I want a pick and place machine in our catalogue for small lamp factories, the ones putting LEDs and driver parts on panels of round bulb boards. It stands in a line between a paste printer and an oven, and one person minds the whole line. Aim for 8,000 parts an hour, placed within 0.05 mm. At least 24 different parts should be loaded at once, all on 8 mm tape to EIA-481 for now; wider tape can come later. Most customers will start with eight tapes. Parts up to 12 mm tall have to clear everything, whether carried or already on the board.

The neighbours fix the board side. Boards are 50 to 350 mm wide, up to 450 long and 0.6 to 4 thick, with 5 mm kept free along both long edges. The front edge stays put at every width, the line runs at 900 ±20 mm above the floor, and the handshake is SMEMA. Changing over to another board width should take five minutes at most. With everything shut, keep it within 1.6 m along the line and 2.5 m deep, and under 2 tonnes. The site gives us three-phase 380 V, 4 kW at most, and air at 6 bar. Electrical safety is to IEC 60204-1.

We'd build 150 a year. Dealers will list it at about $30,000, so it has to cost us less than $18,000 to make. We're a machine-building shop, with two limits to keep in mind: any tooling has to pay for itself in the first year, and we have no fitters who scrape or align by hand, so whatever must be straight has to come straight off the machines.

---

**What 8,000 parts an hour asks of the head**

That rate leaves 0.45 s a part. From the tapes to the middle of a 350 mm board is 315 mm. At 1.5 m/s and 10 m/s² this takes 0.315/1.5 + 1.5/10 = 0.36 s. I allow 0.25 s for a pick and 0.3 s for each placing, with its short step.

One nozzle then gives about 2,800 parts an hour and four give 6,600. Ten nozzles that pick together need 0.72 + 0.25 + 3.0 = 3.97 s, about 9,000 an hour. A second gantry would also do it, but would double the costliest axes. So there is one gantry and ten nozzles.

**A light beam, driven at both ends**

A ball screw read by its motor's encoder fails on accuracy: 10 K of its own heat lengthens 750 mm of steel by 0.09 mm. I use linear motors with 1 micron scales beside the rails. One bought motor serves three times: one at each end of the beam and one for the head.

A single Y motor would save a coil. But 470 N acting 605 mm from the middle is 280 N m of yaw, held by carriages only 150 mm apart.

The beam is a 6063 extrusion, 140 mm high and about 17 kg. Counting only its 11 mm top and bottom walls, a 13.5 kg head bends it by less than 0.01 mm over the 1,100 mm between rails. The same section in steel would add 33 kg. At 150 beams a year its die should pay back. The underside is faced, then rail seats, shoulders and motor recess are milled in one set-up.

I estimate the moving mass at 47 kg, so Y needs 470 N against 900 N peak and 300 N continuous. X needs 135 N against 150 N continuous. If the motors lose control, the head brings 13.5 × 2²/2 = 27 J to a shock absorber rated 58 J. The beam's 53 J is shared by two.

**A base that stays put**

At 1,700 kg, 470 N moves the machine at only 0.28 m/s². The base is welded from 100 mm square tube with 10 mm walls, stress-relieved, and milled on top in one set-up. Its side members are welded in 2 mm proud for this, so a frame up to 4 mm out of flat comes clean and keeps at least 10 − 4 = 6 mm of wall. At 216 N/mm² in shear, 6 mm of M8 thread holds about π × 8 × 0.75 × 6 × 216 = 24 kN, and the deck's screws are tightened to 16 kN. On it lies a 40 mm steel deck of about 480 kg, flame-cut and ground on both faces.

The Y supports are sand-cast iron bridges with a window for the boards. The casting is symmetrical, so one pattern makes left and right. It has 1 degree of draft outside, 2 degrees in its pockets, and 5 mm of stock on top and foot. Milling leaves a 3 mm shoulder standing, and the rail is pushed against it. Each support sits on two dowels 980 mm apart, the second in a slot that takes up scatter in their distance. That replaces hand alignment, and the deck lies on the milled base without shims.

**Ten spindles, 18 mm apart**

Each nozzle has its own servo, pinion and rack. A module 0.5 pinion with 20 teeth moves 31.4 mm a turn, and 0.105 N m at its 5 mm radius gives 21 N. The motors are 25 mm square, so they stand in two staggered rows. A spring pulls each raised spindle up with 2.8 N, about three times its weight, so none needs a brake.

Ten rotation motors 28 mm square won't fit at 18 mm in one row. Five at 36 mm do, each turning two spindles through a 2:1 belt. This saves five motors, but paired nozzles always turn together.

Plates, cheeks and spindle seats are milled from 6061; sleeves and nozzle holders are turned from 303 stainless. Pinions are hobbed brass, and racks are cut in C45 bar.

**Looking at the parts on the way**

A fixed camera would need room between tapes and board, making every trip longer. Instead a small camera slides under the raised nozzles during the trip. Its 184 mm stroke at 1.2 m/s takes 0.31 s out and back, which leaves 0.05 s of the trip for its starts and stops; on shorter trips the head may have to wait for it. The tips are 16 mm above its prism, and its underside is 17 mm above the board. A second camera reads the board's marks.

**Holding boards of any thickness**

Two rails carry 3 mm belts, and the front rail is fixed. The heaviest aluminium board is 0.45 × 0.35 × 0.004 m, or 1.7 kg. Sliding and a gentle start take about 10 N; the motor's 0.3 N m at 12.5 mm gives 24 N.

An air cylinder raises a table, which lifts two blades and pinches the board under 5 mm lips. The board's top is therefore always at the same height. At 6 bar the cylinder gives 483 N; the 12 mm steel table takes 145 N of it. Steel lets the support posts hold by magnets. The blades are 1 mm thick. Each of their four legs, 30 mm wide and 80 mm long below its bush, takes (483 − 145)/4 = 85 N, and would buckle at π² × 193,000 × 2.5/(2 × 80)² = 186 N even with its foot free to slide.

Two motor-driven screws cross the full 300 mm of width in 10 s. A handwheel would be simpler, but the operator has a whole line to mind. Rails and pedestals are milled 6061; lips and blades are laser-cut stainless.

There are three belt zones. If all were as long as the middle one, 540 mm, the track would exceed 1.6 m, so the end zones are shorter.

**Tapes at the nozzles' pitch**

Sixteen slots 36 mm apart take two-lane feeders, so pockets lie 18 mm apart and five neighbouring feeders offer ten parts at once. Single-lane feeders in those slots would hold only 16 tapes.

A 30-tooth sprocket pulls with 0.05/0.0191 = 2.6 N. A separate roller peels the film with 0.02/0.007 = 2.9 N, against the standard's 1 N. Two pins locate the nose, and the plug connects as the feeder slides home.

Five feeders a machine is 750 bodies a year. A die-casting tool is hard to pay back on that in a year, so they are milled from plate. Sprockets are laser-cut from spring strip, handles milled from acetal.

**Covers, power and leads**

The cabinet's covers are 2 mm steel sheet, laser-cut, bent or rolled where they need it, and powder coated. Sheet too thin to tap gets pressed-in nuts. The hood windows are acrylic, laser-cut and bent hot.

An electrical cabinet 300 mm deep behind the rear hood's handle would make the machine 2.54 m deep, past the limit, so the computer, supplies, switchgear and gantry drives lie on one panel under the deck. The head carries its own drive for sixteen motors; otherwise all their leads would run through both moving chains. Drives, guides, cameras, valves and ejectors are bought.

**Building and opening it**

Base, deck and supports come first, then beam, lift table and track. The spindle unit is built and tried on the bench and hangs on the head plate by six screws, reached under and over the beam. Feeders and covers follow. The wired panel slides in from the left before the side covers close it. Later, keyed rear doors open the electrics and front doors the tape bins.

**Against the brief**

- Rate: about 9,000 an hour on paper, with five feeders side by side and before board changes; to be tested. If each placing took a 40 mm step in Y, the coils would accelerate 47% of the time against the 41% their rating allows, so programs should step along X.
- 0.05 mm: to be tested. The tips hang well below X rails only 104 mm apart, so give at the lower rail is tripled at the tip and has to be worked out first. Over 10 K the aluminium beam grows 1,100 × 10 × 0.000011 = 0.12 mm more than the steel deck, which strains the guides; one saddle needs a joint that gives, not in the model yet.
- Tapes: met, 32, with ten in the five feeders supplied. Some nozzles can't reach the five leftmost lanes.
- 12 mm parts: met in travel, with 4 mm to spare carried and 5 mm on the board. Beside one, a lowered nozzle can strike it: its cone starts 11 mm up, 1 mm too low less the height of the part being placed. So tall parts should go on last, and the nozzle needs a flat collar 12.5 mm up. The feeders' grooves take tape pockets only 3 mm deep, so taller parts have to wait for the wider feeders.
- Boards and fixed front edge: met. The rear rail runs from 50 to 350 mm, belts and lips lie 6 mm apart, and the blades are 450 mm long and rise to within 0.1 mm of the lips. A 450 mm board can't wait wholly in an end zone.
- Free edges: met underneath, not yet on top. The lips cover 5 mm, and play in their screw holes can make that 5.2 mm, so they must be cut to 4.8 mm. Underneath, the pulleys' flanges, 0.4 mm below the belts' top, begin 3.5 mm from the board's edge. They are 1.2 mm thick, on the bought idlers too, and reach 3.5 + 1.2 = 4.7 mm; at 2.5 mm they would reach 6 mm. The blades run in bush necks 1.1 mm long that begin at 3.5 mm, clear of the belts. The bushes guide them over only 18 mm, so 0.1 mm of play lets them lean to 3.5 + 1.1 + 0.1 × 37/18 = 4.8 mm at their top, 37 mm higher. Blades 1.5 mm thick with 0.2 mm of play would reach 3.5 + 1.7 + 0.4 = 5.6 mm.
- Line height: met. The belts run at 874 mm with the sills 130 mm up, and the feet can lift them to 929 mm with full thread in the sills. SMEMA sockets are fitted; the handshake is to be tested.
- Changeover: the width takes 10 s; moving the posts by hand is to be tested.
- Floor space: met, 1.41 × 2.24 m. Mass: met, 1.7 t.
- 4 kW: to be tested. Drives and supplies add up to 4.45 kW, though not all at once. The load over a cycle has to be worked out first, and the drives limited if it passes 4 kW.
- 6 bar: met for pressure; consumption to be tested.
- IEC 60204-1: the main switch height is met, 700 mm within 600 to 1,900; the rest is to be tested.
- Cost: not costed; the parts list has to be priced against $18,000. One linear motor type, five rotation motors and the tube base serve it.
- Tooling payback: not costed; it rests on one pattern and one die, whose prices must be set against a year's savings.
- No hand fitting: not fully shown; tolerances that keep the two Y rails parallel must be worked out for the dowel holes. The deck lies on the milled base without shims, and the X and Y rails lie against milled shoulders. Milling the base costs time on a large mill.

Other weak spots: there is no reel holder or tape cutter yet; both have to be designed. Through the 150 mm high board slots a hand can reach the moving head, so they need guard tunnels. The 1 mm nozzle bore holds 0.06 N at 80 kPa, about 6 g at rest. With both axes accelerating at 10 m/s², 14 m/s² together, and friction guessed at 0.3, it carries only 0.3 × 0.06/(14 + 0.3 × 9.8) = 0.001 kg, or 1 g. That is enough for 8 mm tape: a part that fills a pocket 4.5 mm square and 3 mm deep weighs 4.5 × 4.5 × 3 × 0.0089 = 0.5 g even in solid copper. Heavier parts come on wider tape, so the wider feeders will be sold with nozzles of 3 mm bore on the same shank. These hold 0.57 N and carry 0.3 × 0.57/(14 + 0.3 × 9.8) = 0.010 kg, or 10 g.

design.py (build123d, millimetres) builds the pieces and their assembly, and ends with product, the parts list, where each made piece names the folder of its shop programs. Its other words: bodies: what moves as one, the first standing still; joins: how the copies of a body hold; joints: a tree, each at 0 in the pose drawn; stops: copies that meet at the end of a range; loops: pins that close a linkage; couples: gears, screws, belts and cables; followers: pushed along until they touch; springs: their two ends; cables: drawn only; order: each copy with the way it comes from, and how far; show: about six seconds of the product at work; yearly: how many are made in a year; spec: the ratings, loads, sizes and flows of such a product; drives: what moves each axis; tools: tool points with their payload. Part 1 of 6:

FILE: design.py
"""Inline SMT pick and place machine: one gantry on linear motors, ten nozzles, a three-zone conveyor and a bank of sixteen feeder slots."""

import math
from collections import defaultdict, namedtuple

from build123d import *


# A pair is a span, from and to. Cabinet sizes count from the middle of the floor under the machine; those of beam, head, track and feeder from that unit's datum.

# Metric screws: pitch, clearance hole, counterbore, key; head diameter and height by standard
PITCH = {2: 0.4, 2.5: 0.45, 3: 0.5, 4: 0.7, 5: 0.8, 6: 1, 8: 1.25, 10: 1.5, 12: 1.75, 24: 3}
CLEARANCE = {2: 2.4, 2.5: 2.9, 3: 3.4, 4: 4.5, 5: 5.5, 6: 6.6, 8: 9, 10: 11, 12: 13.5}
COUNTERBORE = {2: 4.4, 2.5: 5, 3: 6, 4: 7.5, 5: 9.5, 6: 11, 8: 14, 10: 17.5, 12: 20}
KEY = {2: 1.5, 2.5: 2, 3: 2.5, 4: 3, 5: 4, 6: 5, 8: 6, 10: 8, 12: 10}
SCREW_HEADS = {"ISO4762": {2: (3.8, 2), 2.5: (4.5, 2.5), 3: (5.5, 3), 4: (7, 4), 5: (8.5, 5), 6: (10, 6), 8: (13, 8), 10: (16, 10), 12: (18, 12)},
               "ISO7380": {3: (5.7, 1.65), 4: (7.6, 2.2), 5: (9.5, 2.75), 6: (10.5, 3.3)}}
CLINCH_NUTS, CLINCH_SHANK = {3: (4.2, 6.3, 1.5), 4: (5.4, 7.9, 2), 5: (6.4, 8.7, 2), 6: (8.7, 11, 4)}, 0.9  # hole, body diameter and height

# Main levels
HALF_WIDTH, HALF_DEPTH = 688, 1000
SKIRT_Z, SEAM_Z, ROOF_Z = 130, 595, 1480
BAY_X, BAY_HALF = -83, 479  # the opening between the pillars
BOARD_Z = 880
DECK_X, DECK_Y, DECK_Z = (-640, 640), (-520, 700), (600, 640)

THIN_SHEET, SEAT_GRIP = 1, 0.01  # bearing seats are N7
DOWEL_SLOT = 4  # of two dowels far apart the second stands in a slot, H7 wide and this much longer
ALU, STEEL, SHEET, STAINLESS = "aluminium 6061-T6", "mild steel S235", "steel DC01", "stainless steel 304"
WHITE, GREY, DARK, BLACK = "#e4e6e9 paint", "#848b98 paint", "#1c1d20 paint", "#17181a anodised aluminium"

# Base of welded square tube
TUBE, TUBE_WALL, TUBE_R = 100, 10, 15
SIDE_X, CORNER_Y = 636, 705
SILL_HALF = 880
LOW_Z, HIGH_Z = SKIRT_Z + TUBE / 2, DECK_Z[0] - TUBE / 2
SIDE_MILLED = 2  # the side members are welded in this much higher, and milled down in one set-up to carry the deck
SIDE_MEMBER_Z = HIGH_Z + SIDE_MILLED
POST_LENGTH = HIGH_Z - LOW_Z - TUBE
LOW_CROSS_Y, HIGH_CROSS_Y = (0,), (-400, 330)
LIGHT_TUBE, LIGHT_WALL, LIGHT_R = 40, 5, 7
MULLION_Y = CORNER_Y + 14
TAPE_SLOT_X, TAPE_SLOT_Y = (-370, 204), (-332, -282)
PARTITION_X, PARTITION_T, DUCT_HALF = 386, 3, 302  # from the middle of the bay
BAY_FLOOR_Y, BAY_FLOOR_Z, BAY_FLOOR_LIP = -750, DECK_Z[0] + 2, 20
DECK_CABLE_D, DECK_CABLE_HOLES = 64, [(-450, 230), (450, 230), (450, 600), (360, -315)]

# Levelling feet
FOOT_X, FOOT_Y, FOOT_D, FOOT_HIGH, FOOT_THREAD, FOOT_TOP = 625, 820, 160, 42, 24, 195
FOOT_NUT_AF, FOOT_NUT_HIGH = 36, 21.5

# Lift table guides, flanged ball bushes of 16 bore
TABLE_MID_Y, TABLE_GUIDE_X = -75, 170
GUIDE_D, BUSH_D, BUSH_LENGTH, BUSH_FLANGE_D, BUSH_FLANGE, BUSH_SCREWS = 16, 28, 37, 48, 6, 27

# Gantry. Profile rails: width, height, waist, counterbore depth; carriages: height, gap, width, length, block length, hole pitch along and across
Guide = namedtuple("Guide", "wide high waist sink top gap block_wide long block_long along across")
RAIL_25, RAIL_15, RAIL_7 = Guide(23, 22, 16.6, 9, 40, 5.5, 48, 84, 58, 35, 35), Guide(15, 15, 11, 5.3, 28, 4.3, 34, 61.4, 39.4, 26, 26), Guide(7, 4.8, 5.8, 2.3, 8, 1.5, 17, 22.5, 13.5, 8, 12)
RAIL_PITCH = 60
HEAD_X, NOZZLE_Y = -20, -200  # where the nozzle row stands
X_RANGE, Y_RANGE = (-360, 400), (-230, 530)  # 750 of working travel, and 5 at each end before the shock absorber is met
BEAM_SETBACK = 148  # from the nozzles to the beam's face
SUPPORT_X, SUPPORT_WIDE, SUPPORT_TOP, SUPPORT_WEB, CAST_DRAFT, CAST_STOCK = 575, 120, 1020, 20, 2, 5
BOARD_WINDOW = (-330, 230), (680, 935)
SUPPORT_POCKETS = [((-498, -355), (680, 985)), ((-330, 230), (957, 987)), ((255, 455), (680, 985)), ((478, 678), (680, 985))]
SUPPORT_BOLT_Y, SUPPORT_DOWEL_Y = (-490, -300, 0, 245, 467, 630), (-420, 560)
Y_RAIL_X, Y_RAIL_LENGTH, Y_TRACK_X, Y_SCALE_X = 550, 1040, 605, 521
Y_SHOULDER, X_SHOULDER = (10, 3), 2  # datum edges that the rails are pushed against: width and height, and height
X_RAIL_Z, X_RAIL_LENGTH, X_TRACK_Z, X_SCALE_Z, X_CARRIAGE_X = (1098, 1202), 1000, 1157, 1124, 65
TRACK_LENGTH, TRACK_WIDE, TRACK_IRON, TRACK_HIGH, TRACK_SCREWS = 960, 50, 5, 10, (180, 40)
COIL_LENGTH, COIL_HIGH, COIL_SCREWS = 200, 29, (160, 30)
READER, READER_SCREWS = (36, 12, 38.5), 24
BEAM_HALF, BEAM_DEEP, BEAM_Z, BEAM_RECESS, BEAM_RECESS_Z, SEAT_STOCK = 600, 90, (1080, 1220), 12, (1112, 1188), 1.5
SADDLE_WIDE, SADDLE_LONG, SADDLE_THICK, Y_CARRIAGE_PITCH = 130, 238, 20, 150
STOP_BLOCK, STOP_SCREWS, STOP_GRIP, BUFFER_D, BUFFER_LONG = (30, 60, 66), 41, 34, 20, 20
ABSORBER_D, ABSORBER_PITCH, ABSORBER_LONG, ABSORBER_STROKE, ABSORBER_PROUD, ABSORBER_Z = 20, 1.5, 73, 15, 8, 49
LIMIT_Z, LIMIT_THREAD, LIMIT_TAIL = 27, 22, 12

# Head: x from the middle of the head plate, y from the nozzles' axes, drawn with the nozzles raised
NOZZLES, NOZZLE_PITCH, Z_STROKE, TIP_Z = 10, 18, 48, 923  # the tips reach 3 below the tape bed
HEAD_HALF, ROW_X = 107, 7.5
HEAD_PLATE_Y, HEAD_PLATE_Z = (108, 120), (1040, 1304)
CHEEK_THICK, CHEEK_TOP, CHEEK_WINDOW = 10, 1215, ((50, 90), (1110, 1185))
CHEEK_X = HEAD_HALF - CHEEK_THICK / 2
CHEEK_ARM, CHEEK_HORN, CHEEK_SCREW_Z = 20, 20, (1048, 1065, 1227)  # the screws lie under and over the beam, where a driver reaches them
LIFT_PLATE_Y, LIFT_PLATE_Z = (26, 32), (1011, 1175)
BLOCK_Y, BLOCK_Z, SHELF_Y, SHELF_THICK = (-12, 38), (968, 998), 90, 7
SLEEVE_D, SLEEVE_PLAY, SLEEVE_BEARING_D, SLEEVE_BEARING_WIDE, BEARING_FLANGE = 10, 0.01, 15, 4, 0.8
BALL_ROW_D, BALL_ROW_WIDE = 13, 1.2  # the balls of a sleeve bearing, drawn as one ring
SLEEVE_Z = BLOCK_Z[0] - BEARING_FLANGE - 1.5, 1010
SPLINE_D, SPLINE_BORE, SPLINE_NUT_D, SPLINE_NUT_LONG = 4, 1.5, 8, 30
HOLDER_D, HOLDER_Z, NOZZLE_SHANK_D, HOLDER_SOCKET, HOLDER_THREAD = 9, (937, 962), 5, 13, 7
SEAT_WIDE, SEAT_LEG_Y, SEAT_LEG_Z, SEAT_FOOT_Z, SEAT_NOSE, SEAT_SHOULDER = 17, (12, 18), (1069, 1115), (1088, 1094), -12, (2, 13)
TOP_BEARING_D, TOP_BEARING_WIDE, TOP_BEARING_Z, SPINDLE_END_D, LEAD_IN = 7, 3, SEAT_FOOT_Z[0] - BEARING_FLANGE, 3, 0.3
KEEPER_Y = 6  # the screw that retains the top bearing stands behind the spindle
ANCHOR_D, ANCHOR_STUD, ANCHOR_GROOVE, ANCHOR_LONG = 3, 4, 7, 11
LIFT_SPRING_WIRE, LIFT_SPRING_D, LIFT_SPRING_COILS, LIFT_SPRING_FREE = 0.6, 6.5, 110, 78  # pulls 2.8 N raised, three times the weight it lifts, and 5.6 N lowered
LIFT_SPRING_Y, LIFT_SPRING_Z = SEAT_NOSE - ANCHOR_GROOVE, ((sum(SEAT_FOOT_Z) + ANCHOR_D) / 2, 1218)
SPRING_BAR_T, SPRING_BAR_HIGH, HOOK_HOLE_D, HOOK_HOLE_AT = 2, 14, 2.5, 3.5
Z_CARRIAGE_Z, Z_RAIL_LENGTH, Z_RAIL_PITCH, STOP_BAR = 1078, 70, 15, 6
Z_MODULE, PINION_TEETH, PINION_Y, PINION_NECK_D, PINION_BOSS_Y, PINION_BOSS_D, GEAR_BACKLASH = 0.5, 20, (6, 12), 8.4, (20, 27), 11, 0.04
RACK_PITCH_X, RACK_BACK_X, RACK_Y, RACK_Z, RACK_SCREW_Z = -2.5, 3, (7, 12), (1096, 1214), (1101, 1110)
ROLLER_D, ROLLER_Y, ROLLER_RING_D, ROLLER_SPACER_D, ROLLER_SPACER_BORE = 10, (6.5, 10.5), 5.2, 7, 3.1  # bearing 623
Z_MOTOR_ROWS = 1128, 1128 + 18 * math.pi * Z_MODULE  # a whole number of teeth apart
RACK_GAPS = range(-4, 54)
Z_MOTOR_SIDE, Z_MOTOR_LONG, Z_MOTOR_PILOT, Z_MOTOR_SCREWS, MOTOR_SHAFT_D = 25, 64, 20, 19.8, 5
HOLDER_TAP, SET_SCREW = HOLDER_THREAD + 1.5, (3, 3)
TURN_MOTOR_Y, TURN_MOTOR_SIDE, TURN_MOTOR_LONG, TURN_MOTOR_PILOT, TURN_MOTOR_SCREWS, TURN_SHAFT_D = 58, 28, 51, 22, 23, 4  # NEMA 11
BELT_PITCH, SPINDLE_TEETH, MOTOR_TEETH, TURN_BELT_Z, WASHER_GAP = 1.5, 32, 16, (1001, 1005), 0.5
PULLEY_Z = BLOCK_Z[1] + BEARING_FLANGE + WASHER_GAP
PULLEY_TEETH_Z, PULLEY_HUB_WALL, PULLEY_SCREW, PULLEY_SCREW_Z, SLEEVE_HOLE_D, SHAFT_FLAT = (1.2, 6.2), 3.5, (2, 4), PULLEY_Z + 8.4, 2.1, 0.5
MANIFOLD_Y, MANIFOLD_HIGH, GALLERY_D, PORT_D, PORT_PITCH = (34, 74), 20, 8.8, 9.73, 0.907  # ports G1/8
EJECTOR, EJECTOR_SCREWS = (15, 22, 52), 31
ARCH_REACH, ARCH_RISE, ARCH_R = 54, 36, 15  # each vacuum tube leaves its ejector in an arch of slack, which the stroke draws down
COVER_T, COVER_Y, COVER_Z, COVER_SCREW_Y, COVER_SCREW_Z = 1.5, (-60, 45), (966, 1310), 38, (1045, 1185)
PERFORATION_D, PERFORATION_PITCH = 6, (16, 12)
MARK_CAMERA_X, MARK_CAMERA_Z, MARK_CAMERA_SIDE, MARK_CAMERA_FOOT, CAMERA_POST = -91, 933, 29, 4, (15, 10, 130)
MARK_CAMERA_Y = BLOCK_Y[0] - CAMERA_POST[1] - MARK_CAMERA_FOOT - MARK_CAMERA_SIDE / 2  # ahead of the nozzles, so that it sees every pick point
SCAN_Y, SCAN_SLIDE, SCAN_STROKE, SCAN_CARRIAGE, SCAN_TABLE_Z = 26, (22, 16), 184, (26, 28), (946, 951.5)
PART_CAMERA, PRISM_X, PRISM_Z = (20, 18), (-1, 9), (897, 907)  # parts 15 high pass over the prism, and under it on the board

# Conveyor. A rail's own y counts from the board's edge toward the other rail. Edge support 5, front rail fixed: SMEMA
EDGE_Y, TRACK_WIDTH, BOARD_WIDTHS = -250, 250, (50, 350)
TRACK_HALF, TRACK_RAIL_THICK, TRACK_RAIL_Z, FLARE = 695, 10, (794, BOARD_Z), (15, 3, 6.5)  # the lead-in at each end: length, width, depth
LEDGE, LEDGE_THICK, LEDGE_GAP = 3.2, 8, 16
BELT_TOP, EDGE_BELT_THICK, EDGE_BELT_Y = 874, 1, (0.3, 3.3)
PULLEY_D, PULLEY_RIM, PULLEY_Y, PULLEY_FLANGE_Y, PULLEY_HUB_LONG, HEX_AF = 24, 0.6, (0.5, 4.7), 3.5, 8, 10  # the belt runs between the rail and the flange, which ends within the board's free edge
AXLE_Z = BELT_TOP - EDGE_BELT_THICK - PULLEY_D / 2
HUB_D, HUB_BEARING_D, HUB_BEARING_WIDE = 15, 24, 5  # bearing 6802
ZONE_DRIVE_X, ZONE_IDLER_X = (-300, 270, 300), (-680, -270, 680)
PEDESTAL_HALF, PEDESTAL_THICK, PEDESTAL_TOP, REAR_PEDESTAL_Y, PEDESTAL_WINDOW = 435, 15, 884, 130, ((-200, 200), (680, 780))
PEDESTAL_DOWELS = 580
WIDTH_GUIDE_X, WIDTH_SCREW_X, WIDTH_Z, WIDTH_SENSOR_AT = 352, 405, 821, (315, 805)
STEPPER_SIDE, STEPPER_LONG, STEPPER_PILOT, STEPPER_SCREWS, STEPPER_SHAFT = 42.3, 48, 22, 31, 24  # NEMA 17
LEAD_SCREW_D, LEAD, LEAD_SCREW_LONG, LEAD_NUT_D, LEAD_NUT_SCREWS = 8, 2, 385, 10.2, 16
HEX_SHAFT_LONG, HEX_SHAFT_SOCKET, SET_SCREW_AT = 399, 22, 6
STRIP_HALF, STRIP_THICK, STRIP_LIP = 270, 2, 5
TABLE, TABLE_THICK, TABLE_RANGE, TABLE_ROD_LONG = (450, 350), 12, (-23.5, 1.5), 150  # the cylinder stalls on boards from 0.5 to 4.5 thick
LIFT_CYLINDER, LIFT_ROD_OUT, LIFT_SCREWS = (47, 69), 7, 32.5
TABLE_Z = DECK_Z[1] + LIFT_CYLINDER[1] + LIFT_ROD_OUT - TABLE_RANGE[0]
BLADE_HALF, BLADE_LOW_Z, BLADE_LEG_X, BLADE_LEG_WIDE, BLADE_BUSH_Z, BLADE_RANGE = 225, 852, 100, 30, 832, (-6, 1.5)
STEP_BUSH_D, STEP_BUSH_STEP, STEP_BUSH_NECK, STEP_BUSH_LONG, SLOT_PLAY, WASHER_THICK = 14, 5.2, 8, 7.5, 0.3, 1.5
STEP_BUSH_MID = (STEP_BUSH_STEP + STEP_BUSH_LONG) / 2
BLADE_THICK, BLADE_PLAY = 1, 0.1
BLADE_Y = EDGE_BELT_Y[1] + 0.2 + (BLADE_THICK + BLADE_PLAY) / 2  # clear of the belt, and wholly under the strip's lip
POST_D, POST_HIGH, PIN_D, PIN_LONG, PIN_SOCKET, WING_SCREW_Z = 24, 90, 8, 70, 45, 78
MAGNET, WIDTH_STOP_D = (15, 5), 26
HEX_BORE, PIN_BORE, MAGNET_SEAT_D, WIDTH_STOP_BORE = HEX_AF + 0.1, PIN_D + 0.1, MAGNET[0] + 0.1, GUIDE_D - 0.1
STOPPER_AT, STOPPER, STOPPER_Z, STOPPER_STROKE, STOPPER_SCREWS, STOPPER_BRACKET = (248, -225), (25, 48), 790, 20, 16, (30, 48, 12)
PANEL, PANEL_THICK, PANEL_TRAVEL = (250, TRACK_WIDTH - 0.4), 1.6, 980
BOARD_SENSOR_X = (-620, -460, 220, 620)  # the third lies under the shortest board at the stop
REJECT_TRAY, REJECT_AT = (90, 26, 16), (185, 850)

# Feeder bank: x from the middle of the bay
SLOTS, SLOT_PITCH, FILLED_SLOTS = 16, 2 * NOZZLE_PITCH, (4, 11, 12, 13, 14)
BANK_HALF, BANK_Y, BANK_Z, BANK_GROOVE = 300, (-965, -315), (725, 750), (8.2, 4.5)
BANK_BRACKET_X, BANK_BRACKET_THICK = 290, 20
BANK_BRACKET = [(-930, BANK_Z[0]), (-930, 700), (BAY_FLOOR_Y, BAY_FLOOR_Z), (-530, BAY_FLOOR_Z), (-530, DECK_Z[1], 9), (BANK_Y[1], DECK_Z[1]), (BANK_Y[1], BANK_Z[0])]
LOCATING_BAR, LOCATING_PIN_Z, LOCATING_PIN_D, LOCATING_PIN_LONG, PIN_PLAY = (20, 85), (762, 825), 4, 20, 0.05
SOCKET_BAR, SOCKET_Y, SOCKET_Z, SOCKET_D, PLUG_THREAD = (12, 40), BANK_Y[0] + 10, 703, 12, 8
SIDE_GUIDE_THICK, SIDE_GUIDE = 10, [(-940, BANK_Z[0]), (-940, 838, 4), (-430, 838, 4), (-430, BANK_Z[0])]
DOCK_GUIDE_X, DOCK_GUIDE_THICK, DOCK_SPACER_D = -372, 12, 20
DOCK_GUIDE = [(-910, 625), (-910, 790, 4), (-660, 790, 4), (-660, BAY_FLOOR_Z), (BAY_FLOOR_Y, BAY_FLOOR_Z), (BAY_FLOOR_Y, 625, 9)]
BACKPLANE, BACKPLANE_Y, BACKPLANE_SCREWS = (540, 60), -880, [(64 * k, 24) for k in range(-4, 5)] + [(256 * k, -24) for k in (-1, 0, 1)]
BACKPLANE_PITCH, BACKPLANE_PLUG_Y, BACKPLANE_INLET_X = 32, 18, (230, 200)
CIRCUIT_THICK, CIRCUIT_STANDOFF = 1.6, 8

# Two-lane feeder for 8 mm tape, holes 1.5 at 4 pitch and 1.75 from the edge: EIA-481
FEEDER_WIDE, FEEDER_NOSE_Y, TAPE_BED_Z, PICK_Y = 30, BANK_Y[1] - LOCATING_BAR[0], 878, -390
INDEX_X, RIDGE_X, POCKET_GROOVE = -3.5, (-6, 3.5), (4.5, 3)  # the pockets lie a nozzle pitch apart, each with its holes 3.5 to the left
POCKET_GROOVE_Y, LEAD_GROOVE, EDGE_REBATE = (-560, FEEDER_NOSE_Y), 7, 0.7
PEEL_FLOOR_Z, PEEL_X, PEEL_Y, PEEL_WIDE, PEEL_ROLLER_D, PEEL_SCREWS = 845, 8, -612, 14, 14, 42
FEEDER_OUTLINE = [(FEEDER_NOSE_Y, BANK_Z[1]), (FEEDER_NOSE_Y, TAPE_BED_Z, 20), (-515, TAPE_BED_Z, 30), (-548, PEEL_FLOOR_Z, 9), (-648, PEEL_FLOOR_Z, 9), (-648, TAPE_BED_Z, 4), (BANK_Y[0], TAPE_BED_Z), (BANK_Y[0], BANK_Z[1])]
TAPE_WAY, TAPE_WAY_WIDE, TAPE_WAY_R = [(-975, 760), (-640, 760), (-545, 855)], 5, 60
FILM_BIN, BIN_COVER, BIN_COVER_SCREWS = ((-940, -675), (785, 860)), ((-963, -652), (756, 876)), [(-952, 775), (-952, 868), (-663, 820)]
SPROCKET_TEETH, TAPE_PITCH, SPROCKET_THICK, SPROCKET_X, TOOTH_HIGH, TOOTH_WIDE = 30, 4, 0.8, NOZZLE_PITCH / 2, 1.3, (1.2, 0.6)
SPROCKET_R = SPROCKET_TEETH * TAPE_PITCH / (2 * math.pi)
SPROCKET_AT = -372, TAPE_BED_Z - 19.1
INDEX_FLANGE, SPROCKET_SCREWS_D = (14, 3.4), 10
FEEDER_WEB, FEEDER_WEB_TOP, INDEX_POCKET, INDEX_SCREWS, INDEX_SHAFT_D = 4, -50, ((-15, 15), (-68, 13)), [(-9, -62), (9, -54)], 4  # inside of the feeder
TAPE_GUIDE_Y, TAPE_GUIDE_PLATE_Y, TAPE_GUIDE_ARM_Z, TAPE_GUIDE_T, TAPE_GUIDE_LIFT = (-502, -356), -410, (859, 874), 1, 5
TAPE_GUIDE_WIDE, TAPE_GUIDE_Z = FEEDER_WIDE + 0.4, TAPE_BED_Z + 0.2  # inside; the thinnest tape lifts it off its stop
PICK_WINDOW, TOOTH_SLOT = (24, 8), (1.6, 16)
GUIDE_BAR_D, GUIDE_BAR_GROOVE, GUIDE_PIVOT, GUIDE_STOP, GUIDE_SLOT, GUIDE_ANCHOR_Z = 6, (4, 2), (-495, 866), (-440, 864), (14, 10.8), 803
GUIDE_SPRING_WIRE, GUIDE_SPRING_D, GUIDE_SPRING_COILS, GUIDE_SPRING_FREE = 0.6, 6, 36, 32  # pulls 5.7 N: 2.6 N on the tapes at the sprockets
GUIDE_SPRING_Z = GUIDE_ANCHOR_Z + ANCHOR_D / 2, GUIDE_STOP[1] - GUIDE_BAR_D / 2
KEYPAD, KEYPAD_Y, LEAD_HOLE_D = (22, 150, 3), BANK_Y[0] + 85, 8
HANDLE_WIDE, HANDLE_THICK, HANDLE_Z, HANDLE_SCREW_Z = 22, 20, (660, 880), (800, 845)
CHUTE, CHUTE_FOOT_Z, CHUTE_SCREW_Z = [(-349, TAPE_BED_Z + 6), (-305, 853), (-305, 706)], (646, 678), 660

SKIN_T, TOP_R, SKIRT_R, SEAM_GAP = 2, 35, 22, 2
UPPER_Z, LOWER_Z = (SEAM_Z + SEAM_GAP / 2, ROOF_Z), (SKIRT_Z, SEAM_Z - SEAM_GAP / 2)
NARROW_X, WIDE_X = (-HALF_WIDTH, BAY_X - BAY_HALF), (BAY_X + BAY_HALF, HALF_WIDTH)  # the pillars
SKIN_WINDOW, SKIN_SCREW_Z = ((-460, 460), (740, 1320)), (700, 1000, 1300)
FRAME_POST_Y, FRAME_CROSS_Y, FRAME_FOOT, FRAME_FOOT_SCREWS = 500, 360, (42, 110, 8), 80
FRAME_X, FRAME_TOP_Z = HALF_WIDTH - SKIN_T - LIGHT_TUBE / 2, ROOF_Z - SKIN_T - LIGHT_TUBE / 2
FRAME_POST_Z = DECK_Z[0] + FRAME_FOOT[2], FRAME_TOP_Z - LIGHT_TUBE / 2
DOOR_Y, OUTER_CHEEK_Y, SKIRT_RETURN = 775, 665, 90
INNER_CHEEK_ARM = 530, 38
SIDE_PORT, SIDE_PORT_D = (795, 520), 46  # plugged ways for cables and hoses; they bear no load, the machine is lifted by a fork under its sills
GREY_PROUD, GREY_HALF, GREY_TOP_HALF, GREY_TOP_Z, GREY_R = 14, 710, 550, 1425, 20
BOARD_SLOT = (-400, 400), (780, 930)
UPPER_GREY_SCREWS, LOWER_GREY_SCREWS = [(420, 1360), (650, 690)], [(365, 575), (365, 152)]
VENT_SLOT, VENT_PITCH, VENT_COUNT, VENT_AT = (42, 11), (53, 20), (12, 4), (343, 356)
JAMB_X, DOOR_X, DOOR_Z, DOOR_DEEP = 410, (1.5, 408), (SKIRT_Z, 588), 16
JAMB_DEEP, JAMB_FLANGE, JAMB_SCREW_X, JAMB_SCREWS = DOOR_Y - CORNER_Y - TUBE / 2, 26, 394, 370
DOOR_PIVOT_X, DOOR_HINGE_Z, DOOR_HINGE_D, DOOR_HINGE_LONG, DOOR_SWING = 413.5, (222, 493), 10, 50, 107
LATCH_X, LATCH_PLATE, LATCH_CUTOUT = 68, (60, 97), (50, 87)
LATCH_CAM, LATCH_SQUARE, LATCH_DEEP = (62, 20, 3), 8, DOOR_Y - MULLION_Y + LIGHT_TUBE / 2
LINER_Y, LINER_Z, LINER_LEDGE, LINER_SCREWS = (-945, -525), (602, 1013), 62, [(y, z) for y in (-925, -800) for z in (640, 960)]
BLANK_DEEP = 205

# Hoods: x from the middle of the bay
HOOD_T, HOOD_HALF, HOOD_LOW_Z, HOOD_HINGE, HOOD_GAP, HOOD_SWING = 5, BAY_HALF - 3, 1033, (-389, ROOF_Z + 4), 3, 70
RIB_X, RIB_THICK, RIB_DEEP, RIB_FOOT = 434, 12, 34, 110
STRETCHER, STRETCHER_SCREWS = (12, 30), 16
HOOD_SCREW_Z, HINGE_SCREWS, HOOD_BUFFER_Y = 1110, (21, 37), -927
HOOD_SWITCH_AT, SWITCH_MAGNET, SWITCH_MAGNET_Z, SWITCH_MAGNET_SCREWS = (RIB_X + 26, -907), (30, 13, 5), 1042, 22
GRAB_BAR, GRAB_BAR_R, GRAB_BAR_AT, GRAB_POST_X, GRAB_POST_Z, GRAB_POST_WIDE = (605, 10, 26), 3, (-1040, 1031), 205, 1054, 16
STRUT_ON_FRAME, STRUT_ON_HOOD, BALL_RISE, STRUT_BRACKET_THICK, STRUT_TUBE, STRUT_ROD = (-479, 1420), (-699, 1457), 9, RIB_THICK, 196, 184
STRUT_LENGTH, STRUT_STROKE = 365, 150
STAY_ON_FRAME, STAY_ON_HOOD, STAY_WIDE = (-455, 1421), (-790, 1450), 20

# Console on the wide pillar
MONITOR, MONITOR_AT, MONITOR_STAND, VESA = (288, 215, 36), (548, 1382), 34, 100  # VESA 100
MONITOR_CABLE_Z = MONITOR_AT[1] - MONITOR[1] / 2 - 38
SCREEN, CABLE_SLOT, CABLE_HOLE_D, CABLE_HOLE_Z = (250, 183), (110, 14), 14, 30
BRACKET_CROWN, BRACKET_WIDE = 60, 124
BUTTON_PANEL, BUTTON_PANEL_AT, BUTTON_PANEL_T, BUTTON_HOLE = (232, 124), (543, 1162), 3, 22.5  # holes to IEC 60947-5-1
BUTTONS, RED_BUTTON, STOP_BUTTON = [(x, z) for x in (-82, -27) for z in (-28, 28)], (24, 0), (75, 0)
TRAY, TRAY_Z, TRAY_T, TRAY_SCREWS = (292, 185, 62), 952, 1.5, [(x, z) for x in (-126, 126) for z in (24, 50)]
TRAY_BRACKET, TRAY_BRACKET_T, TRAY_BRACKET_Z = (36, 60, 44), 3, 37
SERVICE_AT, SERVICE_FRAME, SERVICE_WELL, SERVICE_DEEP = (548, 359), (150, 286), (116, 238), 24
SERVICE_SOCKETS, SOCKET_CUTOUT = [(0, z) for z in (84, 58, -20, -62, -98)], (52, 14)
TOWER_AT, TOWER_TOP, TOWER_SCREWS = (540, -770), 1715, 42
ISOLATOR_Z, INLET_Z, INLET_HOLE, GLAND_X = 700, 260, 20.5, 30  # the handle stands 600 to 1900 above the floor, IEC 60204-1
HANDSHAKE_X, HANDSHAKE_D, HANDSHAKE_HOLE, HANDSHAKE_FLANGE, HANDSHAKE_SCREWS = (-90, -30), 23.8, 25, (36.5, 2.5), 28.6  # SMEMA: CPC receptacle, shell size 17
AIR_UNIT_X, AIR_INLET_X, AIR_Z, AIR_UNIT_LONG, AIR_PORT_OUT = 130, 310, 830, 120, 25  # on the blanking panel

# Electrics and air. Units on the panel: where each stands, and its case
ELECTRIC_PANEL, ELECTRIC_PANEL_T = (1320, 1306), 4
ELECTRIC_Z = SKIRT_Z + TUBE + ELECTRIC_PANEL_T
UNITS = {"Gantry drive": ([(x, 440) for x in (-480, -390, -300)], (60, 170, 160)), "Mains filter": ([(-120, 440)], (60, 170, 85)),
         "Motor supply": ([(-460, 180)], (105, 218, 63)), "Logic supply": ([(-280, 180), (-100, 180)], (105, 218, 63)),
         "Stepper drive": ([(200, 130)], (160, 140, 45)), "Computer": ([(465, -482)], (260, 180, 90)),
         "Dump valve": ([(520, 200)], (70, 90, 110)), "Valve pair": ([(360, -110)], (60, 110, 55))}
UNIT_EAR, UNIT_EAR_T, PLUG_HIGH = 14, 2, 10
DIN_RAIL_AT, DIN_RAIL_LONG, SWITCHGEAR_HIGH = (225, 490), 430, 75  # top-hat rail 35 x 7.5, EN 60715
SWITCHGEAR = [("Safety relay", 70), ("Contactor", 125), ("Contactor", 180), ("Breaker", 240), ("Terminal block", 305), ("Terminal block", 370), ("Motor breaker", 412)]
SWITCHGEAR_WIDE = {"Safety relay": 45, "Contactor": 45, "Breaker": 54, "Terminal block": 60, "Motor breaker": 18}
MOTION_CARD, MOTION_CARD_AT, MOTION_CARD_SCREWS = (160, 100), (0, -110), [(x, y) for x in (-75, 75) for y in (-45, 45)]
IO_BOARD, IO_BOARD_AT, IO_BOARD_SCREWS = (170, 70), (-430, -100), [(x, y) for x in (-80, 80) for y in (-30, 30)]
SOCKETS = {"Motion card": {"supply": [(-54, -44)], "computer": [(-18, -44)], "bus": [(x, -44) for x in (0, 18, 36, 54)], "drives": [(x, 44) for x in (-36, 0, 36)],
                           "stop": [(-62, 44)], "handshake": [(70, y) for y in (12, -12)]},
           "IO board": {"supply": [(-64, -29)], "bus": [(-64, 29), (-48, 29)], "outputs": [(x, -29) for x in (-18, 20, 58)], "inputs": [(x, 29) for x in (-7, 43)]}}
FAN, FAN_THICK, FAN_SCREWS, FAN_AT, FAN_BRACKET = 120, 25, 105, (-620, 130), (140, 195, 45)
TAPE_BIN, TAPE_BIN_X, HAND_SLOT = (345, 395, 190), 198, (100, 28)
HOUSING_Y, HOUSING_TOP, HOUSING_FOOT, DIVIDER = (-ELECTRIC_PANEL[1] / 2, -250), 496, 20, (64, 105, 475)  # flank, length, height of the ridge
EARTH_BAR, EARTH_BAR_AT, EARTH_WAYS = (14, 160, 12), (560, 490), 16
EARTH_STUD_HIGH, EARTH_Z, BASE_EARTH_X, DOOR_EARTH_X, PILLAR_EARTH_Y, SKIN_EARTH_AT = 12, 440, 380, 350, 800, (850, 650)
EARTH_LOOP = 30, 60  # width and sag of a front door's lead, which lets the door swing fully open
HEAD_DRIVE, HEAD_DRIVE_Z = (60, 176, 26), 1268
CHAIN_D, CHAIN_WIDE, CHAIN_END, CHAIN_END_SCREWS, CHAIN_LOOP, CHAIN_SPARE, CHAIN_SHEET = 24, 36, (40, 36), 52, 148, 15, 3
TROUGH_X, TROUGH_Y, TROUGH_Z, Y_CHAIN_X, Y_CHAIN_ANCHOR, MAST_X = 568, (-530, 680), (1228, 1280), 604, 60, 555

# ---------------------------------------------------------------- Features

X, Y, Z = "X", "Y", "Z"
RIGHT, LEFT, BACK, FORE, UP, DOWN = (1, 0, 0), (-1, 0, 0), (0, 1, 0), (0, -1, 0), (0, 0, 1), (0, 0, -1)
SIDES = (-1, 1)
PIECES, THREADS, PLACES, FIXINGS = {}, defaultdict(list), defaultdict(list), []
DOWELS, REAMED, SLOTTED, NUT_HOLES = [], defaultdict(list), defaultdict(list), defaultdict(dict)
Dowel = namedtuple("Dowel", "d length middle way between slot_along")
Fixing = namedtuple("Fixing", "d length seat way grip through into sunk slot")


def about(middle, size):
    return middle - size / 2, middle + size / 2


def mid(span):
    return (span[0] + span[1]) / 2


def extent(span):
    return span[1] - span[0]


def row(middle, pitch, count):
    return [middle + (k - (count - 1) / 2) * pitch for k in range(count)]


def rect(u, v, r=0):
    with BuildSketch() as sketch:
        with Locations((mid(u), mid(v))):
            if r:
                RectangleRounded(abs(extent(u)), abs(extent(v)), r)
            else:
                Rectangle(abs(extent(u)), abs(extent(v)))
    return sketch.sketch


def square(width, height=None, r=0):
    return rect(about(0, width), about(0, height or width), r)


def disc(d, *centres):
    with BuildSketch() as sketch:
        with Locations(*(centres or [(0, 0)])):
            Circle(d / 2)
    return sketch.sketch


def hexagon(across_flats):
    with BuildSketch() as sketch:
        RegularPolygon(across_flats / 2, 6, major_radius=False)
    return sketch.sketch


def outline(*corners):
    """A sketch through corners (u, v) or (u, v, radius)."""
    points = [c[:2] for c in corners]
    if sum(a[0] * b[1] - a[1] * b[0] for a, b in zip(points, points[1:] + points[:1])) < 0:
        points.reverse()
    with BuildSketch() as sketch:
        Polygon(*points, align=None)
        for u, v, radius in (c for c in corners if len(c) == 3 and c[2]):
            fillet(sketch.vertices().sort_by_distance((u, v, 0))[0], radius)
    return sketch.sketch


def folded(t, r, *path):
    """The section of bent sheet: one face follows the path, the metal lies to its left, and r is the inside radius."""
    points = [Vector(*p) for p in path]
    ways = [(b - a).normalized() for a, b in zip(points, points[1:])]
    near, far = [], []
    for point, a, b in zip(points, ways[:1] + ways, ways + ways[-1:]):
        turn = a.cross(b).Z
        across = point + Vector(-a.Y - b.Y, a.X + b.X) * (t / (1 + a.dot(b)))
        radii = (0, 0) if abs(turn) < 1e-9 else (r + t, r) if turn > 0 else (r, r + t)
        near.append((point.X, point.Y, radii[0]))
        far.append((across.X, across.Y, radii[1]))
    return outline(*near, *far[::-1])


def pad(axis, span, sketch, mode=Mode.ADD):
    """Extrudes a sketch over a span of an axis. The sketch is drawn in the other two coordinates, in alphabetical order."""
    plane = {X: Plane.YZ.offset(min(span)), Y: Plane.XZ.offset(-max(span)), Z: Plane.XY.offset(min(span))}[axis]
    extrude(plane.location * sketch, amount=abs(extent(span)), dir=plane.z_dir, mode=mode)


def pocket(axis, span, sketch):
    pad(axis, span, sketch, Mode.SUBTRACT)


def turned(*corners):
    """Revolves a half section of corners (radius, z) about z."""
    revolve(Plane.XZ.location * outline(*corners), Axis.Z)


def pan(corners, depth, t):
    """A sheet on z = 0 with a flange bent up along each side, at a radius of one thickness. The corners run anticlockwise, and stay open as reliefs."""
    points, radii = [Vector(*c[:2]) for c in corners], [sum(c[2:]) for c in corners]
    ways = [(b - a).normalized() for a, b in zip(points, points[1:] + points[:1])]
    turns = list(zip(ways[-1:] + ways[:-1], ways))
    floor = [p + Vector(-a.Y - b.Y, a.X + b.X) * (2 * t / (1 + a.dot(b))) for p, (a, b) in zip(points, turns)]
    relief = [t / 2 + r * a.cross(b).Z / (1 + a.dot(b)) for r, (a, b) in zip(radii, turns)]
    pad(Z, (0, t), outline(*[(p.X, p.Y, r) for p, r in zip(floor, radii)]))
    flange = folded(t, t, (-t / 4, 0), (2 * t, 0), (2 * t, depth))
    for k, way in enumerate(ways):
        following = (k + 1) % len(ways)
        plane = Plane(floor[following] - way * relief[following], x_dir=(way.Y, -way.X, 0), z_dir=-way)
        extrude(plane.location * flange, amount=(floor[following] - floor[k]).length - relief[k] - relief[following], dir=-way)


def corners_of(u, v):
    return [(u[0], v[0]), (u[1], v[0]), (u[1], v[1]), (u[0], v[1])]


def rod(d, at, way, length):
    return Solid.make_cylinder(d / 2, length, Plane(Vector(at), z_dir=Vector(way)))


def thread(name, d, at, way, length, male=False, pitch=None):
    ends = [[round(c, 3) for c in point] for point in (Vector(at), Vector(at) + Vector(way) * length)]
    THREADS[name].append({"male": male, "d": d, "pitch": pitch or PITCH[d], "from": ends[0], "to": ends[1]})


def tap(name, d, at, way, depth, pitch=None, blind=False):
    add(rod(d, at, way, depth), mode=Mode.SUBTRACT)
    if blind:
        add(rod(d - PITCH[d], at, way, depth + 2 * PITCH[d]), mode=Mode.SUBTRACT)
    thread(name, d, at, way, depth, pitch=pitch)


def stud(name, d, at, way, length, pitch=None):
    add(rod(d, at, way, length))
    thread(name, d, at, way, length, True, pitch)


def heading(place, way):
    return (place * Pos(*way)).position - place.position


def screw_holes(builder, name):
    """Drills, counterbores, taps and reams a piece for each screw, nut and dowel that the assembly plan puts through it or into it, so that mating holes share one pattern."""
    blank, tools, seen = builder.part, list(NUT_HOLES[name].values()), set()
    bounds = blank.bounding_box()
    for back in (place.inverse() for place in PLACES[name]):
        for pin in (pin for pin in DOWELS if name in pin.between):
            mouth, way = (back * Pos(pin.middle)).position, heading(back, pin.way) * SIDES[pin.between.index(name)]
            depth = pin.length / 2 + 1
            if pin.slot_along and name == pin.between[1]:
                with BuildSketch(Plane(mouth, x_dir=heading(back, pin.slot_along), z_dir=way)) as slot:
                    SlotCenterToCenter(DOWEL_SLOT, pin.d)
                tools.append(Solid.extrude(slot.sketch.face(), way * depth))
                SLOTTED[name].append((numbers(mouth), pin.d, depth))
            elif numbers(mouth) not in REAMED[name] and blank.is_inside(mouth + way):
                tools.append(rod(pin.d, mouth, way, depth if blank.is_inside(mouth + way * (depth + 0.4 * pin.d)) else pin.length))
                REAMED[name].append(numbers(mouth))
        for f in (f for f in FIXINGS if name in f.through or name == f.into):
            seat, way, pitch = (back * Pos(f.seat)).position, heading(back, f.way), PITCH[f.d]
            mouth = seat + way * f.grip
            key = tuple(round(c, 2) + 0.0 for c in (*seat, *way))
            if key in seen or any(max(a, b) < low - 0.1 or min(a, b) > high + 0.1 for a, b, low, high in zip(seat, mouth, bounds.min, bounds.max)):
                continue
            seen.add(key)
            if name in f.through:
                if f.slot:
                    with BuildSketch(Plane(seat, x_dir=BACK, z_dir=way)) as slot:
                        SlotCenterToCenter(f.slot, CLEARANCE[f.d])
                    tools.append(Solid.extrude(slot.sketch.face(), way * f.grip))
                else:
                    tools.append(rod(CLEARANCE[f.d], seat, way, f.grip))
                if f.sunk and name == f.through[0]:
                    tools.append(rod(COUNTERBORE[f.d], seat, -way, f.sunk))
                continue
            wall = min(s for s in ((point - mouth).dot(way) for point, _ in blank.find_intersection_points(Axis(mouth, way))) if s > 0.1)
            depth = math.ceil(2 * (f.length - f.grip + 1.5 * pitch)) / 2
            if wall < depth + 2 * pitch + 0.3 * f.d + 0.8:
                depth = wall
            elif "bought" not in PIECES[name]:
                tools.append(rod(f.d - pitch, mouth, way, depth + 2 * pitch))
            tools.append(rod(f.d, mouth, way, depth))
            thread(name, f.d, mouth, way, depth)
    if tools:
        add(tools, mode=Mode.SUBTRACT)


def made(name, material, finish, **words):
    PIECES[name] = {"folder": name.lower().replace(" ", "_"), "material": material, "finish": finish, "threads": THREADS[name], **words}
    return name


def bought(name, sold_as, material, finish, grams, **words):
    PIECES[name] = {"bought": sold_as, "material": material, "finish": finish, "grams": grams, "threads": THREADS[name], **words}
    return name


# ---------------------------------------------------------------- Standard parts


def screw_sizes(standard):
    kind, size = standard.split(" M")
    return (kind, *map(float, size.split("x")))


def screw_name(standard):
    return standard.replace("ISO4762", "Cap screw").replace("ISO7380", "Button screw")


def make_screw(standard):
    PIECES[screw_name(standard)] = {"bought": standard}
    kind, d, length = screw_sizes(standard)
    across, high = SCREW_HEADS[kind][d]
    crown = [(across / 2, high)] if kind == "ISO4762" else [(across / 2, 0.2 * high), (0.4 * across, 0.65 * high), (0.24 * across, high)]
    with BuildPart() as screw:
        turned((0, -length), (d / 2, -length), (d / 2, 0), (across / 2, 0), *crown, (0, high))
        pocket(Z, (0.45 * high, high), hexagon(KEY[d] if kind == "ISO4762" else 0.6 * d))
    return screw.part


def make_dowel(name, d, length):
    PIECES[name] = {"bought": f"ISO2338 {d}x{length}"}
    with BuildPart() as pin:
        pad(Z, (0, length), disc(d))
        chamfer(pin.edges().filter_by(GeomType.CIRCLE), d / 10)
    return pin.part


def make_nut(name, d, across_flats, high):
    PIECES[name] = {"bought": f"ISO4032 M{d}"}
    with BuildPart() as nut:
        pad(Z, (0, high), hexagon(across_flats))
        pocket(Z, (0, high), disc(d))
    return nut.part


def make_clinch_nut(name, d):
    PIECES[name] = {"bought": f"CLINCH M{d}"}
    shank, across, high = CLINCH_NUTS[d]
    with BuildPart() as nut:
        turned((d / 2, -CLINCH_SHANK), (shank / 2, -CLINCH_SHANK), (shank / 2, 0), (across / 2, 0), (across / 2, high), (d / 2, high))
    return nut.part


def make_grub_screw(name, d, length):
    PIECES[name] = {"bought": f"ISO4026 M{d}x{length}"}
    with BuildPart() as screw:
        pad(Z, (-length, 0), disc(d))
        pocket(Z, (-0.4 * length, 0), hexagon(d / 2))
    return screw.part


def make_ring(bore, outside, width):
    with BuildPart() as ring:
        pad(Z, (0, width), disc(outside))
        pocket(Z, (0, width), disc(bore))
    return ring.part


# ---------------------------------------------------------------- Base


def make_tube(name, axis, length, side=TUBE, wall=TUBE_WALL, r=TUBE_R, milled=0):
    made(name, STEEL, DARK)
    with BuildPart() as tube:
        pad(axis, about(0, length), square(side, r=r))
        pocket(axis, about(0, length), square(side - 2 * wall, r=r - wall))
        if milled:
            pocket(Z, (side / 2 - milled, side), square(2 * length))
        screw_holes(tube, name)
    return tube.part


def make_sill():
    with BuildPart() as sill:
        add(make_tube("Sill", Y, 2 * SILL_HALF))
        for end in SIDES:
            tap("Sill", FOOT_THREAD, (SIDE_X - FOOT_X, end * FOOT_Y, -TUBE / 2), UP, TUBE_WALL)
    return sill.part


def make_side_member():
    return make_tube("Side member", Y, 2 * CORNER_Y + TUBE, milled=SIDE_MILLED)


def make_corner_post():
    return make_tube("Corner post", Z, POST_LENGTH + SIDE_MILLED)


def make_cross_member():
    return make_tube("Cross member", X, 2 * SIDE_X - TUBE)


def make_front_member():
    return make_tube("Front member", X, 2 * SIDE_X - TUBE)


def make_rear_member():
    return make_tube("Rear member", X, 2 * SIDE_X - TUBE)


def make_mullion():
    with BuildPart() as mullion:
        add(make_light_tube("Mullion", Z, POST_LENGTH))
        tap("Mullion", 6, (0, -LIGHT_TUBE / 2, 0), BACK, LIGHT_WALL)  # for the doors' buffer
    return mullion.part


def make_deck():
    name = made("Deck", STEEL, DARK)
    with BuildPart() as deck:
        pad(Z, DECK_Z, rect(DECK_X, DECK_Y))
        pocket(Z, DECK_Z, rect(TAPE_SLOT_X, TAPE_SLOT_Y, 20))
        pocket(Z, DECK_Z, disc(DECK_CABLE_D, *DECK_CABLE_HOLES))
        pocket(Z, DECK_Z, disc(BUSH_D + 0.5, *[(s * TABLE_GUIDE_X, TABLE_MID_Y) for s in SIDES]))
        screw_holes(deck, name)
    return deck.part


def make_bay_floor():
    """Closes the electrical compartment under the feeders."""
    t = BAY_FLOOR_Z - DECK_Z[0]
    return make_bent_plate("Bay floor", X, DECK_X, t, [(BAY_FLOOR_Y, DECK_Z[0]), (DECK_Y[0], DECK_Z[0]), (DECK_Y[0], DECK_Z[0] + BAY_FLOOR_LIP)])


def make_partition():
    """Walls the way from a front door to the bin housing."""
    return make_plate("Partition", X, about(0, PARTITION_T), square(TUBE - 2, POST_LENGTH, 2), DARK)


def make_tape_duct():
    front, back = HIGH_CROSS_Y[0] + TUBE / 2, TAPE_SLOT_Y[1]
    return make_bent_plate("Tape duct", Z, about(HIGH_Z, TUBE - 2), PARTITION_T, [(-DUCT_HALF, front), (-DUCT_HALF, back), (DUCT_HALF, back), (DUCT_HALF, front)])


def make_levelling_foot():
    name = bought("Levelling foot", "machine levelling foot M24 x 150, steel base 160 with rubber pad, 2500 kg", STEEL, "chrome", 2600)
    r = FOOT_D / 2
    with BuildPart() as foot:
        turned((0, 0), (r - 4, 0), (r - 4, 5), (r, 5), (r, 19, 8), (r / 2, FOOT_HIGH - 3, 60), (20, FOOT_HIGH), (0, FOOT_HIGH))
        pad(Z, (FOOT_HIGH, FOOT_HIGH + 12), hexagon(27))
        stud(name, FOOT_THREAD, (0, 0, FOOT_HIGH + 12), UP, FOOT_TOP - FOOT_HIGH - 12)
    return foot.part


def make_foot_nut():
    return make_nut("Foot nut", FOOT_THREAD, FOOT_NUT_AF, FOOT_NUT_HIGH)


# ---------------------------------------------------------------- Gantry


def support_casting(stock=0):
    """A bridge of I section, parted in its middle plane; stock is left on the top and the foot."""
    with BuildPart() as casting:
        extrude(Plane.YZ.location * rect(DECK_Y, (DECK_Z[1] - stock, SUPPORT_TOP + stock), 3.5), amount=SUPPORT_WIDE / 2, both=True, taper=CAST_DRAFT / 2)
        for side in SIDES:
            face = Plane((side * SUPPORT_WIDE / 2, 0, 0), x_dir=(0, -side, 0), z_dir=(-side, 0, 0))
            for y, z in [BOARD_WINDOW, *SUPPORT_POCKETS]:
                through = (y, z) == BOARD_WINDOW
                hollow = extrude(face.location * rect([-side * v for v in y], z, 12), amount=(SUPPORT_WIDE - (0 if through else SUPPORT_WEB)) / 2, taper=CAST_DRAFT, mode=Mode.PRIVATE).solid()
                add(hollow if through else hollow.fillet(6, hollow.faces().sort_by(Axis((0, 0, 0), (side, 0, 0)))[0].edges()), mode=Mode.SUBTRACT)
    return casting.part


def y_shoulder(side):
    edge = Y_RAIL_X + RAIL_25.wide / 2 - SUPPORT_X
    return (side * edge, side * (edge + Y_SHOULDER[0])), about(Y_MID, Y_RAIL_LENGTH)


def make_y_support(name, side):
    made(name, "cast iron", DARK)
    with BuildPart() as support:
        add(support_casting(CAST_STOCK))
        pad(Z, (DECK_Z[1], SUPPORT_TOP), rect(about(0, 2 * SUPPORT_WIDE), about(0, 2 * HALF_DEPTH)), Mode.INTERSECT)
        pad(Z, (SUPPORT_TOP, SUPPORT_TOP + Y_SHOULDER[1]), rect(*y_shoulder(side)))
        screw_holes(support, name)
    return support.part


def make_left_y_support():
    return make_y_support("Left Y support", -1)


def make_right_y_support():
    return make_y_support("Right Y support", 1)


def rail_section(size, play=0):
    w, n, h = size.wide / 2 + play, size.waist / 2 + play, size.high
    half = [(w, 0), (w, 0.45 * h), (n, 0.58 * h), (n, 0.68 * h), (w, 0.8 * h), (w, h + play)]
    return outline(*half, *[(-u, v) for u, v in half[::-1]])


def make_rail(name, size, length):
    with BuildPart() as rail:
        pad(X, about(0, length), rail_section(size))
        screw_holes(rail, name)
    return rail.part


def make_carriage(name, size):
    with BuildPart() as carriage:
        pad(Z, (size.gap, size.top), square(size.block_long, size.block_wide))
        pad(Z, (size.gap, size.top - 0.5), square(size.long, size.block_wide - 0.6))  # end caps with wipers
        pocket(X, about(0, size.long), rail_section(size, 0.05))
        screw_holes(carriage, name)
    return carriage.part


Y_GUIDE, X_GUIDE = f"linear guide size 25, {Y_RAIL_LENGTH} long, with two preloaded carriages, 26.5 kN", f"linear guide size 15, {X_RAIL_LENGTH} long, with two preloaded carriages, 11.4 kN"
LINEAR_MOTOR = "iron-core linear servo motor 320 V, 150 N at 2.3 A, 450 N at 7 A, with thermistor and covered magnet track 960"


def make_y_rail():
    return make_rail(bought("Y rail", Y_GUIDE, "bearing steel", "ground steel", 3210), RAIL_25, Y_RAIL_LENGTH)


def make_y_carriage():
    return make_carriage(bought("Y carriage", Y_GUIDE, "bearing steel", "ground steel", 510), RAIL_25)


def make_x_rail():
    return make_rail(bought("X rail", X_GUIDE, "bearing steel", "ground steel", 1360), RAIL_15, X_RAIL_LENGTH)


def make_x_carriage():
    return make_carriage(bought("X carriage", X_GUIDE, "bearing steel", "ground steel", 180), RAIL_15)

def make_magnet_track():
    name = bought("Magnet track", LINEAR_MOTOR, STEEL, "stainless steel", 2950)
    with BuildPart() as track:
        pad(Z, (0, TRACK_IRON), square(TRACK_LENGTH, TRACK_WIDE))
        pad(Z, (TRACK_IRON, TRACK_HIGH), square(TRACK_LENGTH, 30))  # magnets under their stainless cover
        screw_holes(track, name)
    return track.part


def make_motor_coil():
    name = bought("Motor coil", LINEAR_MOTOR, "laminated steel", "black plastic", 1400)
    with BuildPart() as coil:
        pad(Z, (-COIL_HIGH, 0), square(COIL_LENGTH, TRACK_WIDE, 3))
        screw_holes(coil, name)
    return coil.part


def make_scale_tape():
    bought("Scale tape", "self-adhesive steel encoder tape 8 x 0.5, 900 long, with reference mark", STAINLESS, "brass", 28)
    with BuildPart() as tape:
        pad(Z, (0, 0.5), square(900, 8))
    return tape.part


def make_read_head():
    name = bought("Read head", "optical linear encoder read head, 1 micron, 5 V", "zinc", "dark grey paint", 45)
    with BuildPart() as reader:
        pad(Z, (-READER[2], 0), square(*READER[:2], 2))
        screw_holes(reader, name)
    return reader.part


def make_saddle():
    name = made("Saddle", ALU, BLACK)
    with BuildPart() as saddle:
        pad(Z, (0, SADDLE_THICK), square(SADDLE_WIDE, SADDLE_LONG, 6))
        screw_holes(saddle, name)
    return saddle.part


def beam_section(stock=0):
    """Outline and hollows of the extrusion: two ribs run from the rail seats to the middle of the back. Face, recess and underside carry the stock."""
    (low, high), (under, over), middle = BEAM_Z, BEAM_RECESS_Z, mid(BEAM_Z)
    front, floor = -X_SHOULDER - stock, BEAM_RECESS - stock
    rim = [(front, low - stock), (BEAM_DEEP, low - stock), (BEAM_DEEP, high), (front, high), (front, over), (floor, over), (floor, under), (front, under)]
    back = BEAM_DEEP - 7
    hollows = [[(18, middle + s * 59, 3), (back, middle + s * 59, 3), (back, middle + s * 4, 3), (18, middle + s * 47, 3)] for s in SIDES]
    return rim, hollows + [[(21, middle - 37, 3), (back - 7, middle, 3), (21, middle + 37, 3)]]


def make_beam():
    name = made("Beam", "aluminium 6063-T6", "aluminium")
    rim, hollows = beam_section()
    with BuildPart() as beam:
        pad(X, about(0, 2 * BEAM_HALF), outline(*rim))
        for hollow in hollows:
            pocket(X, about(0, 2 * BEAM_HALF), outline(*hollow))
        for z, top in zip(X_RAIL_Z, (BEAM_RECESS_Z[0], BEAM_Z[1])):
            pocket(X, about(0, 2 * BEAM_HALF), rect((-X_SHOULDER, 0), (z - RAIL_15.wide / 2, top)))  # rail seats
        screw_holes(beam, name)
    return beam.part


def make_stop_block():
    name = made("Stop block", ALU, BLACK)
    thick, wide, high = STOP_BLOCK
    with BuildPart() as block:
        pad(Z, (0, high), square(thick, wide))
        tap(name, ABSORBER_D, (thick / 2, 0, ABSORBER_Z), LEFT, thick, ABSORBER_PITCH)
        tap(name, 8, (thick / 2, 0, LIMIT_Z), LEFT, thick, pitch=1)
        screw_holes(block, name)
    return block.part


def make_shock_absorber():
    # At full speed the head brings 27 J to one, and the beam 53 J to two. Drawn as one piece with its plunger out
    name = bought("Shock absorber", "hydraulic shock absorber M20 x 1.5, stroke 15, 58 J a stroke, with lock nut", STEEL, "blackened steel", 150)
    back = -ABSORBER_PROUD - STOP_BLOCK[0]
    with BuildPart() as absorber:
        stud(name, ABSORBER_D, (0, 0, 0), DOWN, -back, ABSORBER_PITCH)
        pad(Z, (-ABSORBER_LONG, back), disc(ABSORBER_D))
        pad(Z, (back - 6, back), hexagon(24))
        pad(Z, (0, ABSORBER_STROKE), disc(6))
    return absorber.part


def make_buffer():
    name = bought("Buffer", "urethane bump stop 20 x 20 with stud M6 x 12", "rubber", "black rubber", 14)
    with BuildPart() as buffer:
        turned((0, 0), (BUFFER_D / 2, 0), (BUFFER_D / 2, BUFFER_LONG, 2), (0, BUFFER_LONG))
        stud(name, 6, (0, 0, 0), DOWN, 12)
    return buffer.part


def make_limit_sensor():
    """In a stop block its face lies sunk, out of reach of a crash; it is set to trip at the end of the working travel."""
    name = bought("Limit sensor", "diffuse photoelectric sensor M8 x 1, range set from 10 to 50 mm, 24 V PNP", "brass", "nickel", 18)
    with BuildPart() as sensor:
        stud(name, 8, (0, 0, 0), UP, LIMIT_THREAD, pitch=1)
        pad(Z, (-LIMIT_TAIL, 0), disc(8))
        pad(Z, (-4, 0), hexagon(13))
    return sensor.part


# ---------------------------------------------------------------- Head


def make_head_plate():
    name = made("Head plate", ALU, BLACK)
    with BuildPart() as plate:
        pad(Y, HEAD_PLATE_Y, rect(about(0, 2 * HEAD_HALF), HEAD_PLATE_Z, 4))
        screw_holes(plate, name)
    return plate.part


def make_head_cheek():
    """Its arm carries the spring bar."""
    name = made("Head cheek", ALU, BLACK)
    front, back, nose = LIFT_PLATE_Y[1], HEAD_PLATE_Y[0], LIFT_SPRING_Y + SPRING_BAR_T / 2
    horn = [(back, CHEEK_TOP + CHEEK_HORN), (back - CHEEK_HORN, CHEEK_TOP + CHEEK_HORN), (back - CHEEK_HORN, CHEEK_TOP, 9)]
    arm = [(nose, CHEEK_TOP), (nose, CHEEK_TOP - CHEEK_ARM), (front, CHEEK_TOP - CHEEK_ARM, 9)]
    with BuildPart() as cheek:
        pad(X, about(0, CHEEK_THICK), outline((front, BLOCK_Z[1]), (SHELF_Y, BLOCK_Z[1]), (back, HEAD_PLATE_Z[0]), *horn, *arm))
        pocket(X, about(0, CHEEK_THICK), rect(*CHEEK_WINDOW, 10))
        screw_holes(cheek, name)
    return cheek.part


def make_spring_bar():
    inner, foot, edge = HEAD_HALF - CHEEK_THICK - 2, CHEEK_TOP - CHEEK_ARM, LIFT_SPRING_Z[1]
    half = [(inner, edge, 2), (inner, foot, 2), (HEAD_HALF - 0.5, foot, 2), (HEAD_HALF - 0.5, edge + SPRING_BAR_HIGH, 4)]
    hook_holes = disc(HOOK_HOLE_D, *[(x, edge + HOOK_HOLE_AT) for x in NOZZLE_X])
    return make_plate("Spring bar", Y, about(LIFT_SPRING_Y, SPRING_BAR_T), outline(*half, *[(-x, z, r) for x, z, r in half[::-1]]), "stainless steel", [hook_holes], STAINLESS)


def make_camera_post():
    name = made("Camera post", ALU, BLACK)
    wide, thick, high = CAMERA_POST
    with BuildPart() as post:
        pad(Z, (0, high), square(wide, thick))
        screw_holes(post, name)
    return post.part


def make_spindle_block():
    name = made("Spindle block", ALU, BLACK)
    across = about(0, 2 * HEAD_HALF)
    with BuildPart() as block:
        pad(Z, BLOCK_Z, rect(across, BLOCK_Y))
        pad(Z, (BLOCK_Z[1] - SHELF_THICK, BLOCK_Z[1]), rect(across, (BLOCK_Y[1], SHELF_Y)))  # shelf for the rotation motors
        pocket(Z, BLOCK_Z, disc(SLEEVE_BEARING_D - SEAT_GRIP, *[(x, 0) for x in NOZZLE_X]))
        pocket(Z, BLOCK_Z, disc(TURN_MOTOR_PILOT + 2, *[(x, TURN_MOTOR_Y) for x in TURN_MOTOR_X]))  # room to tension the belt
        screw_holes(block, name)
    return block.part
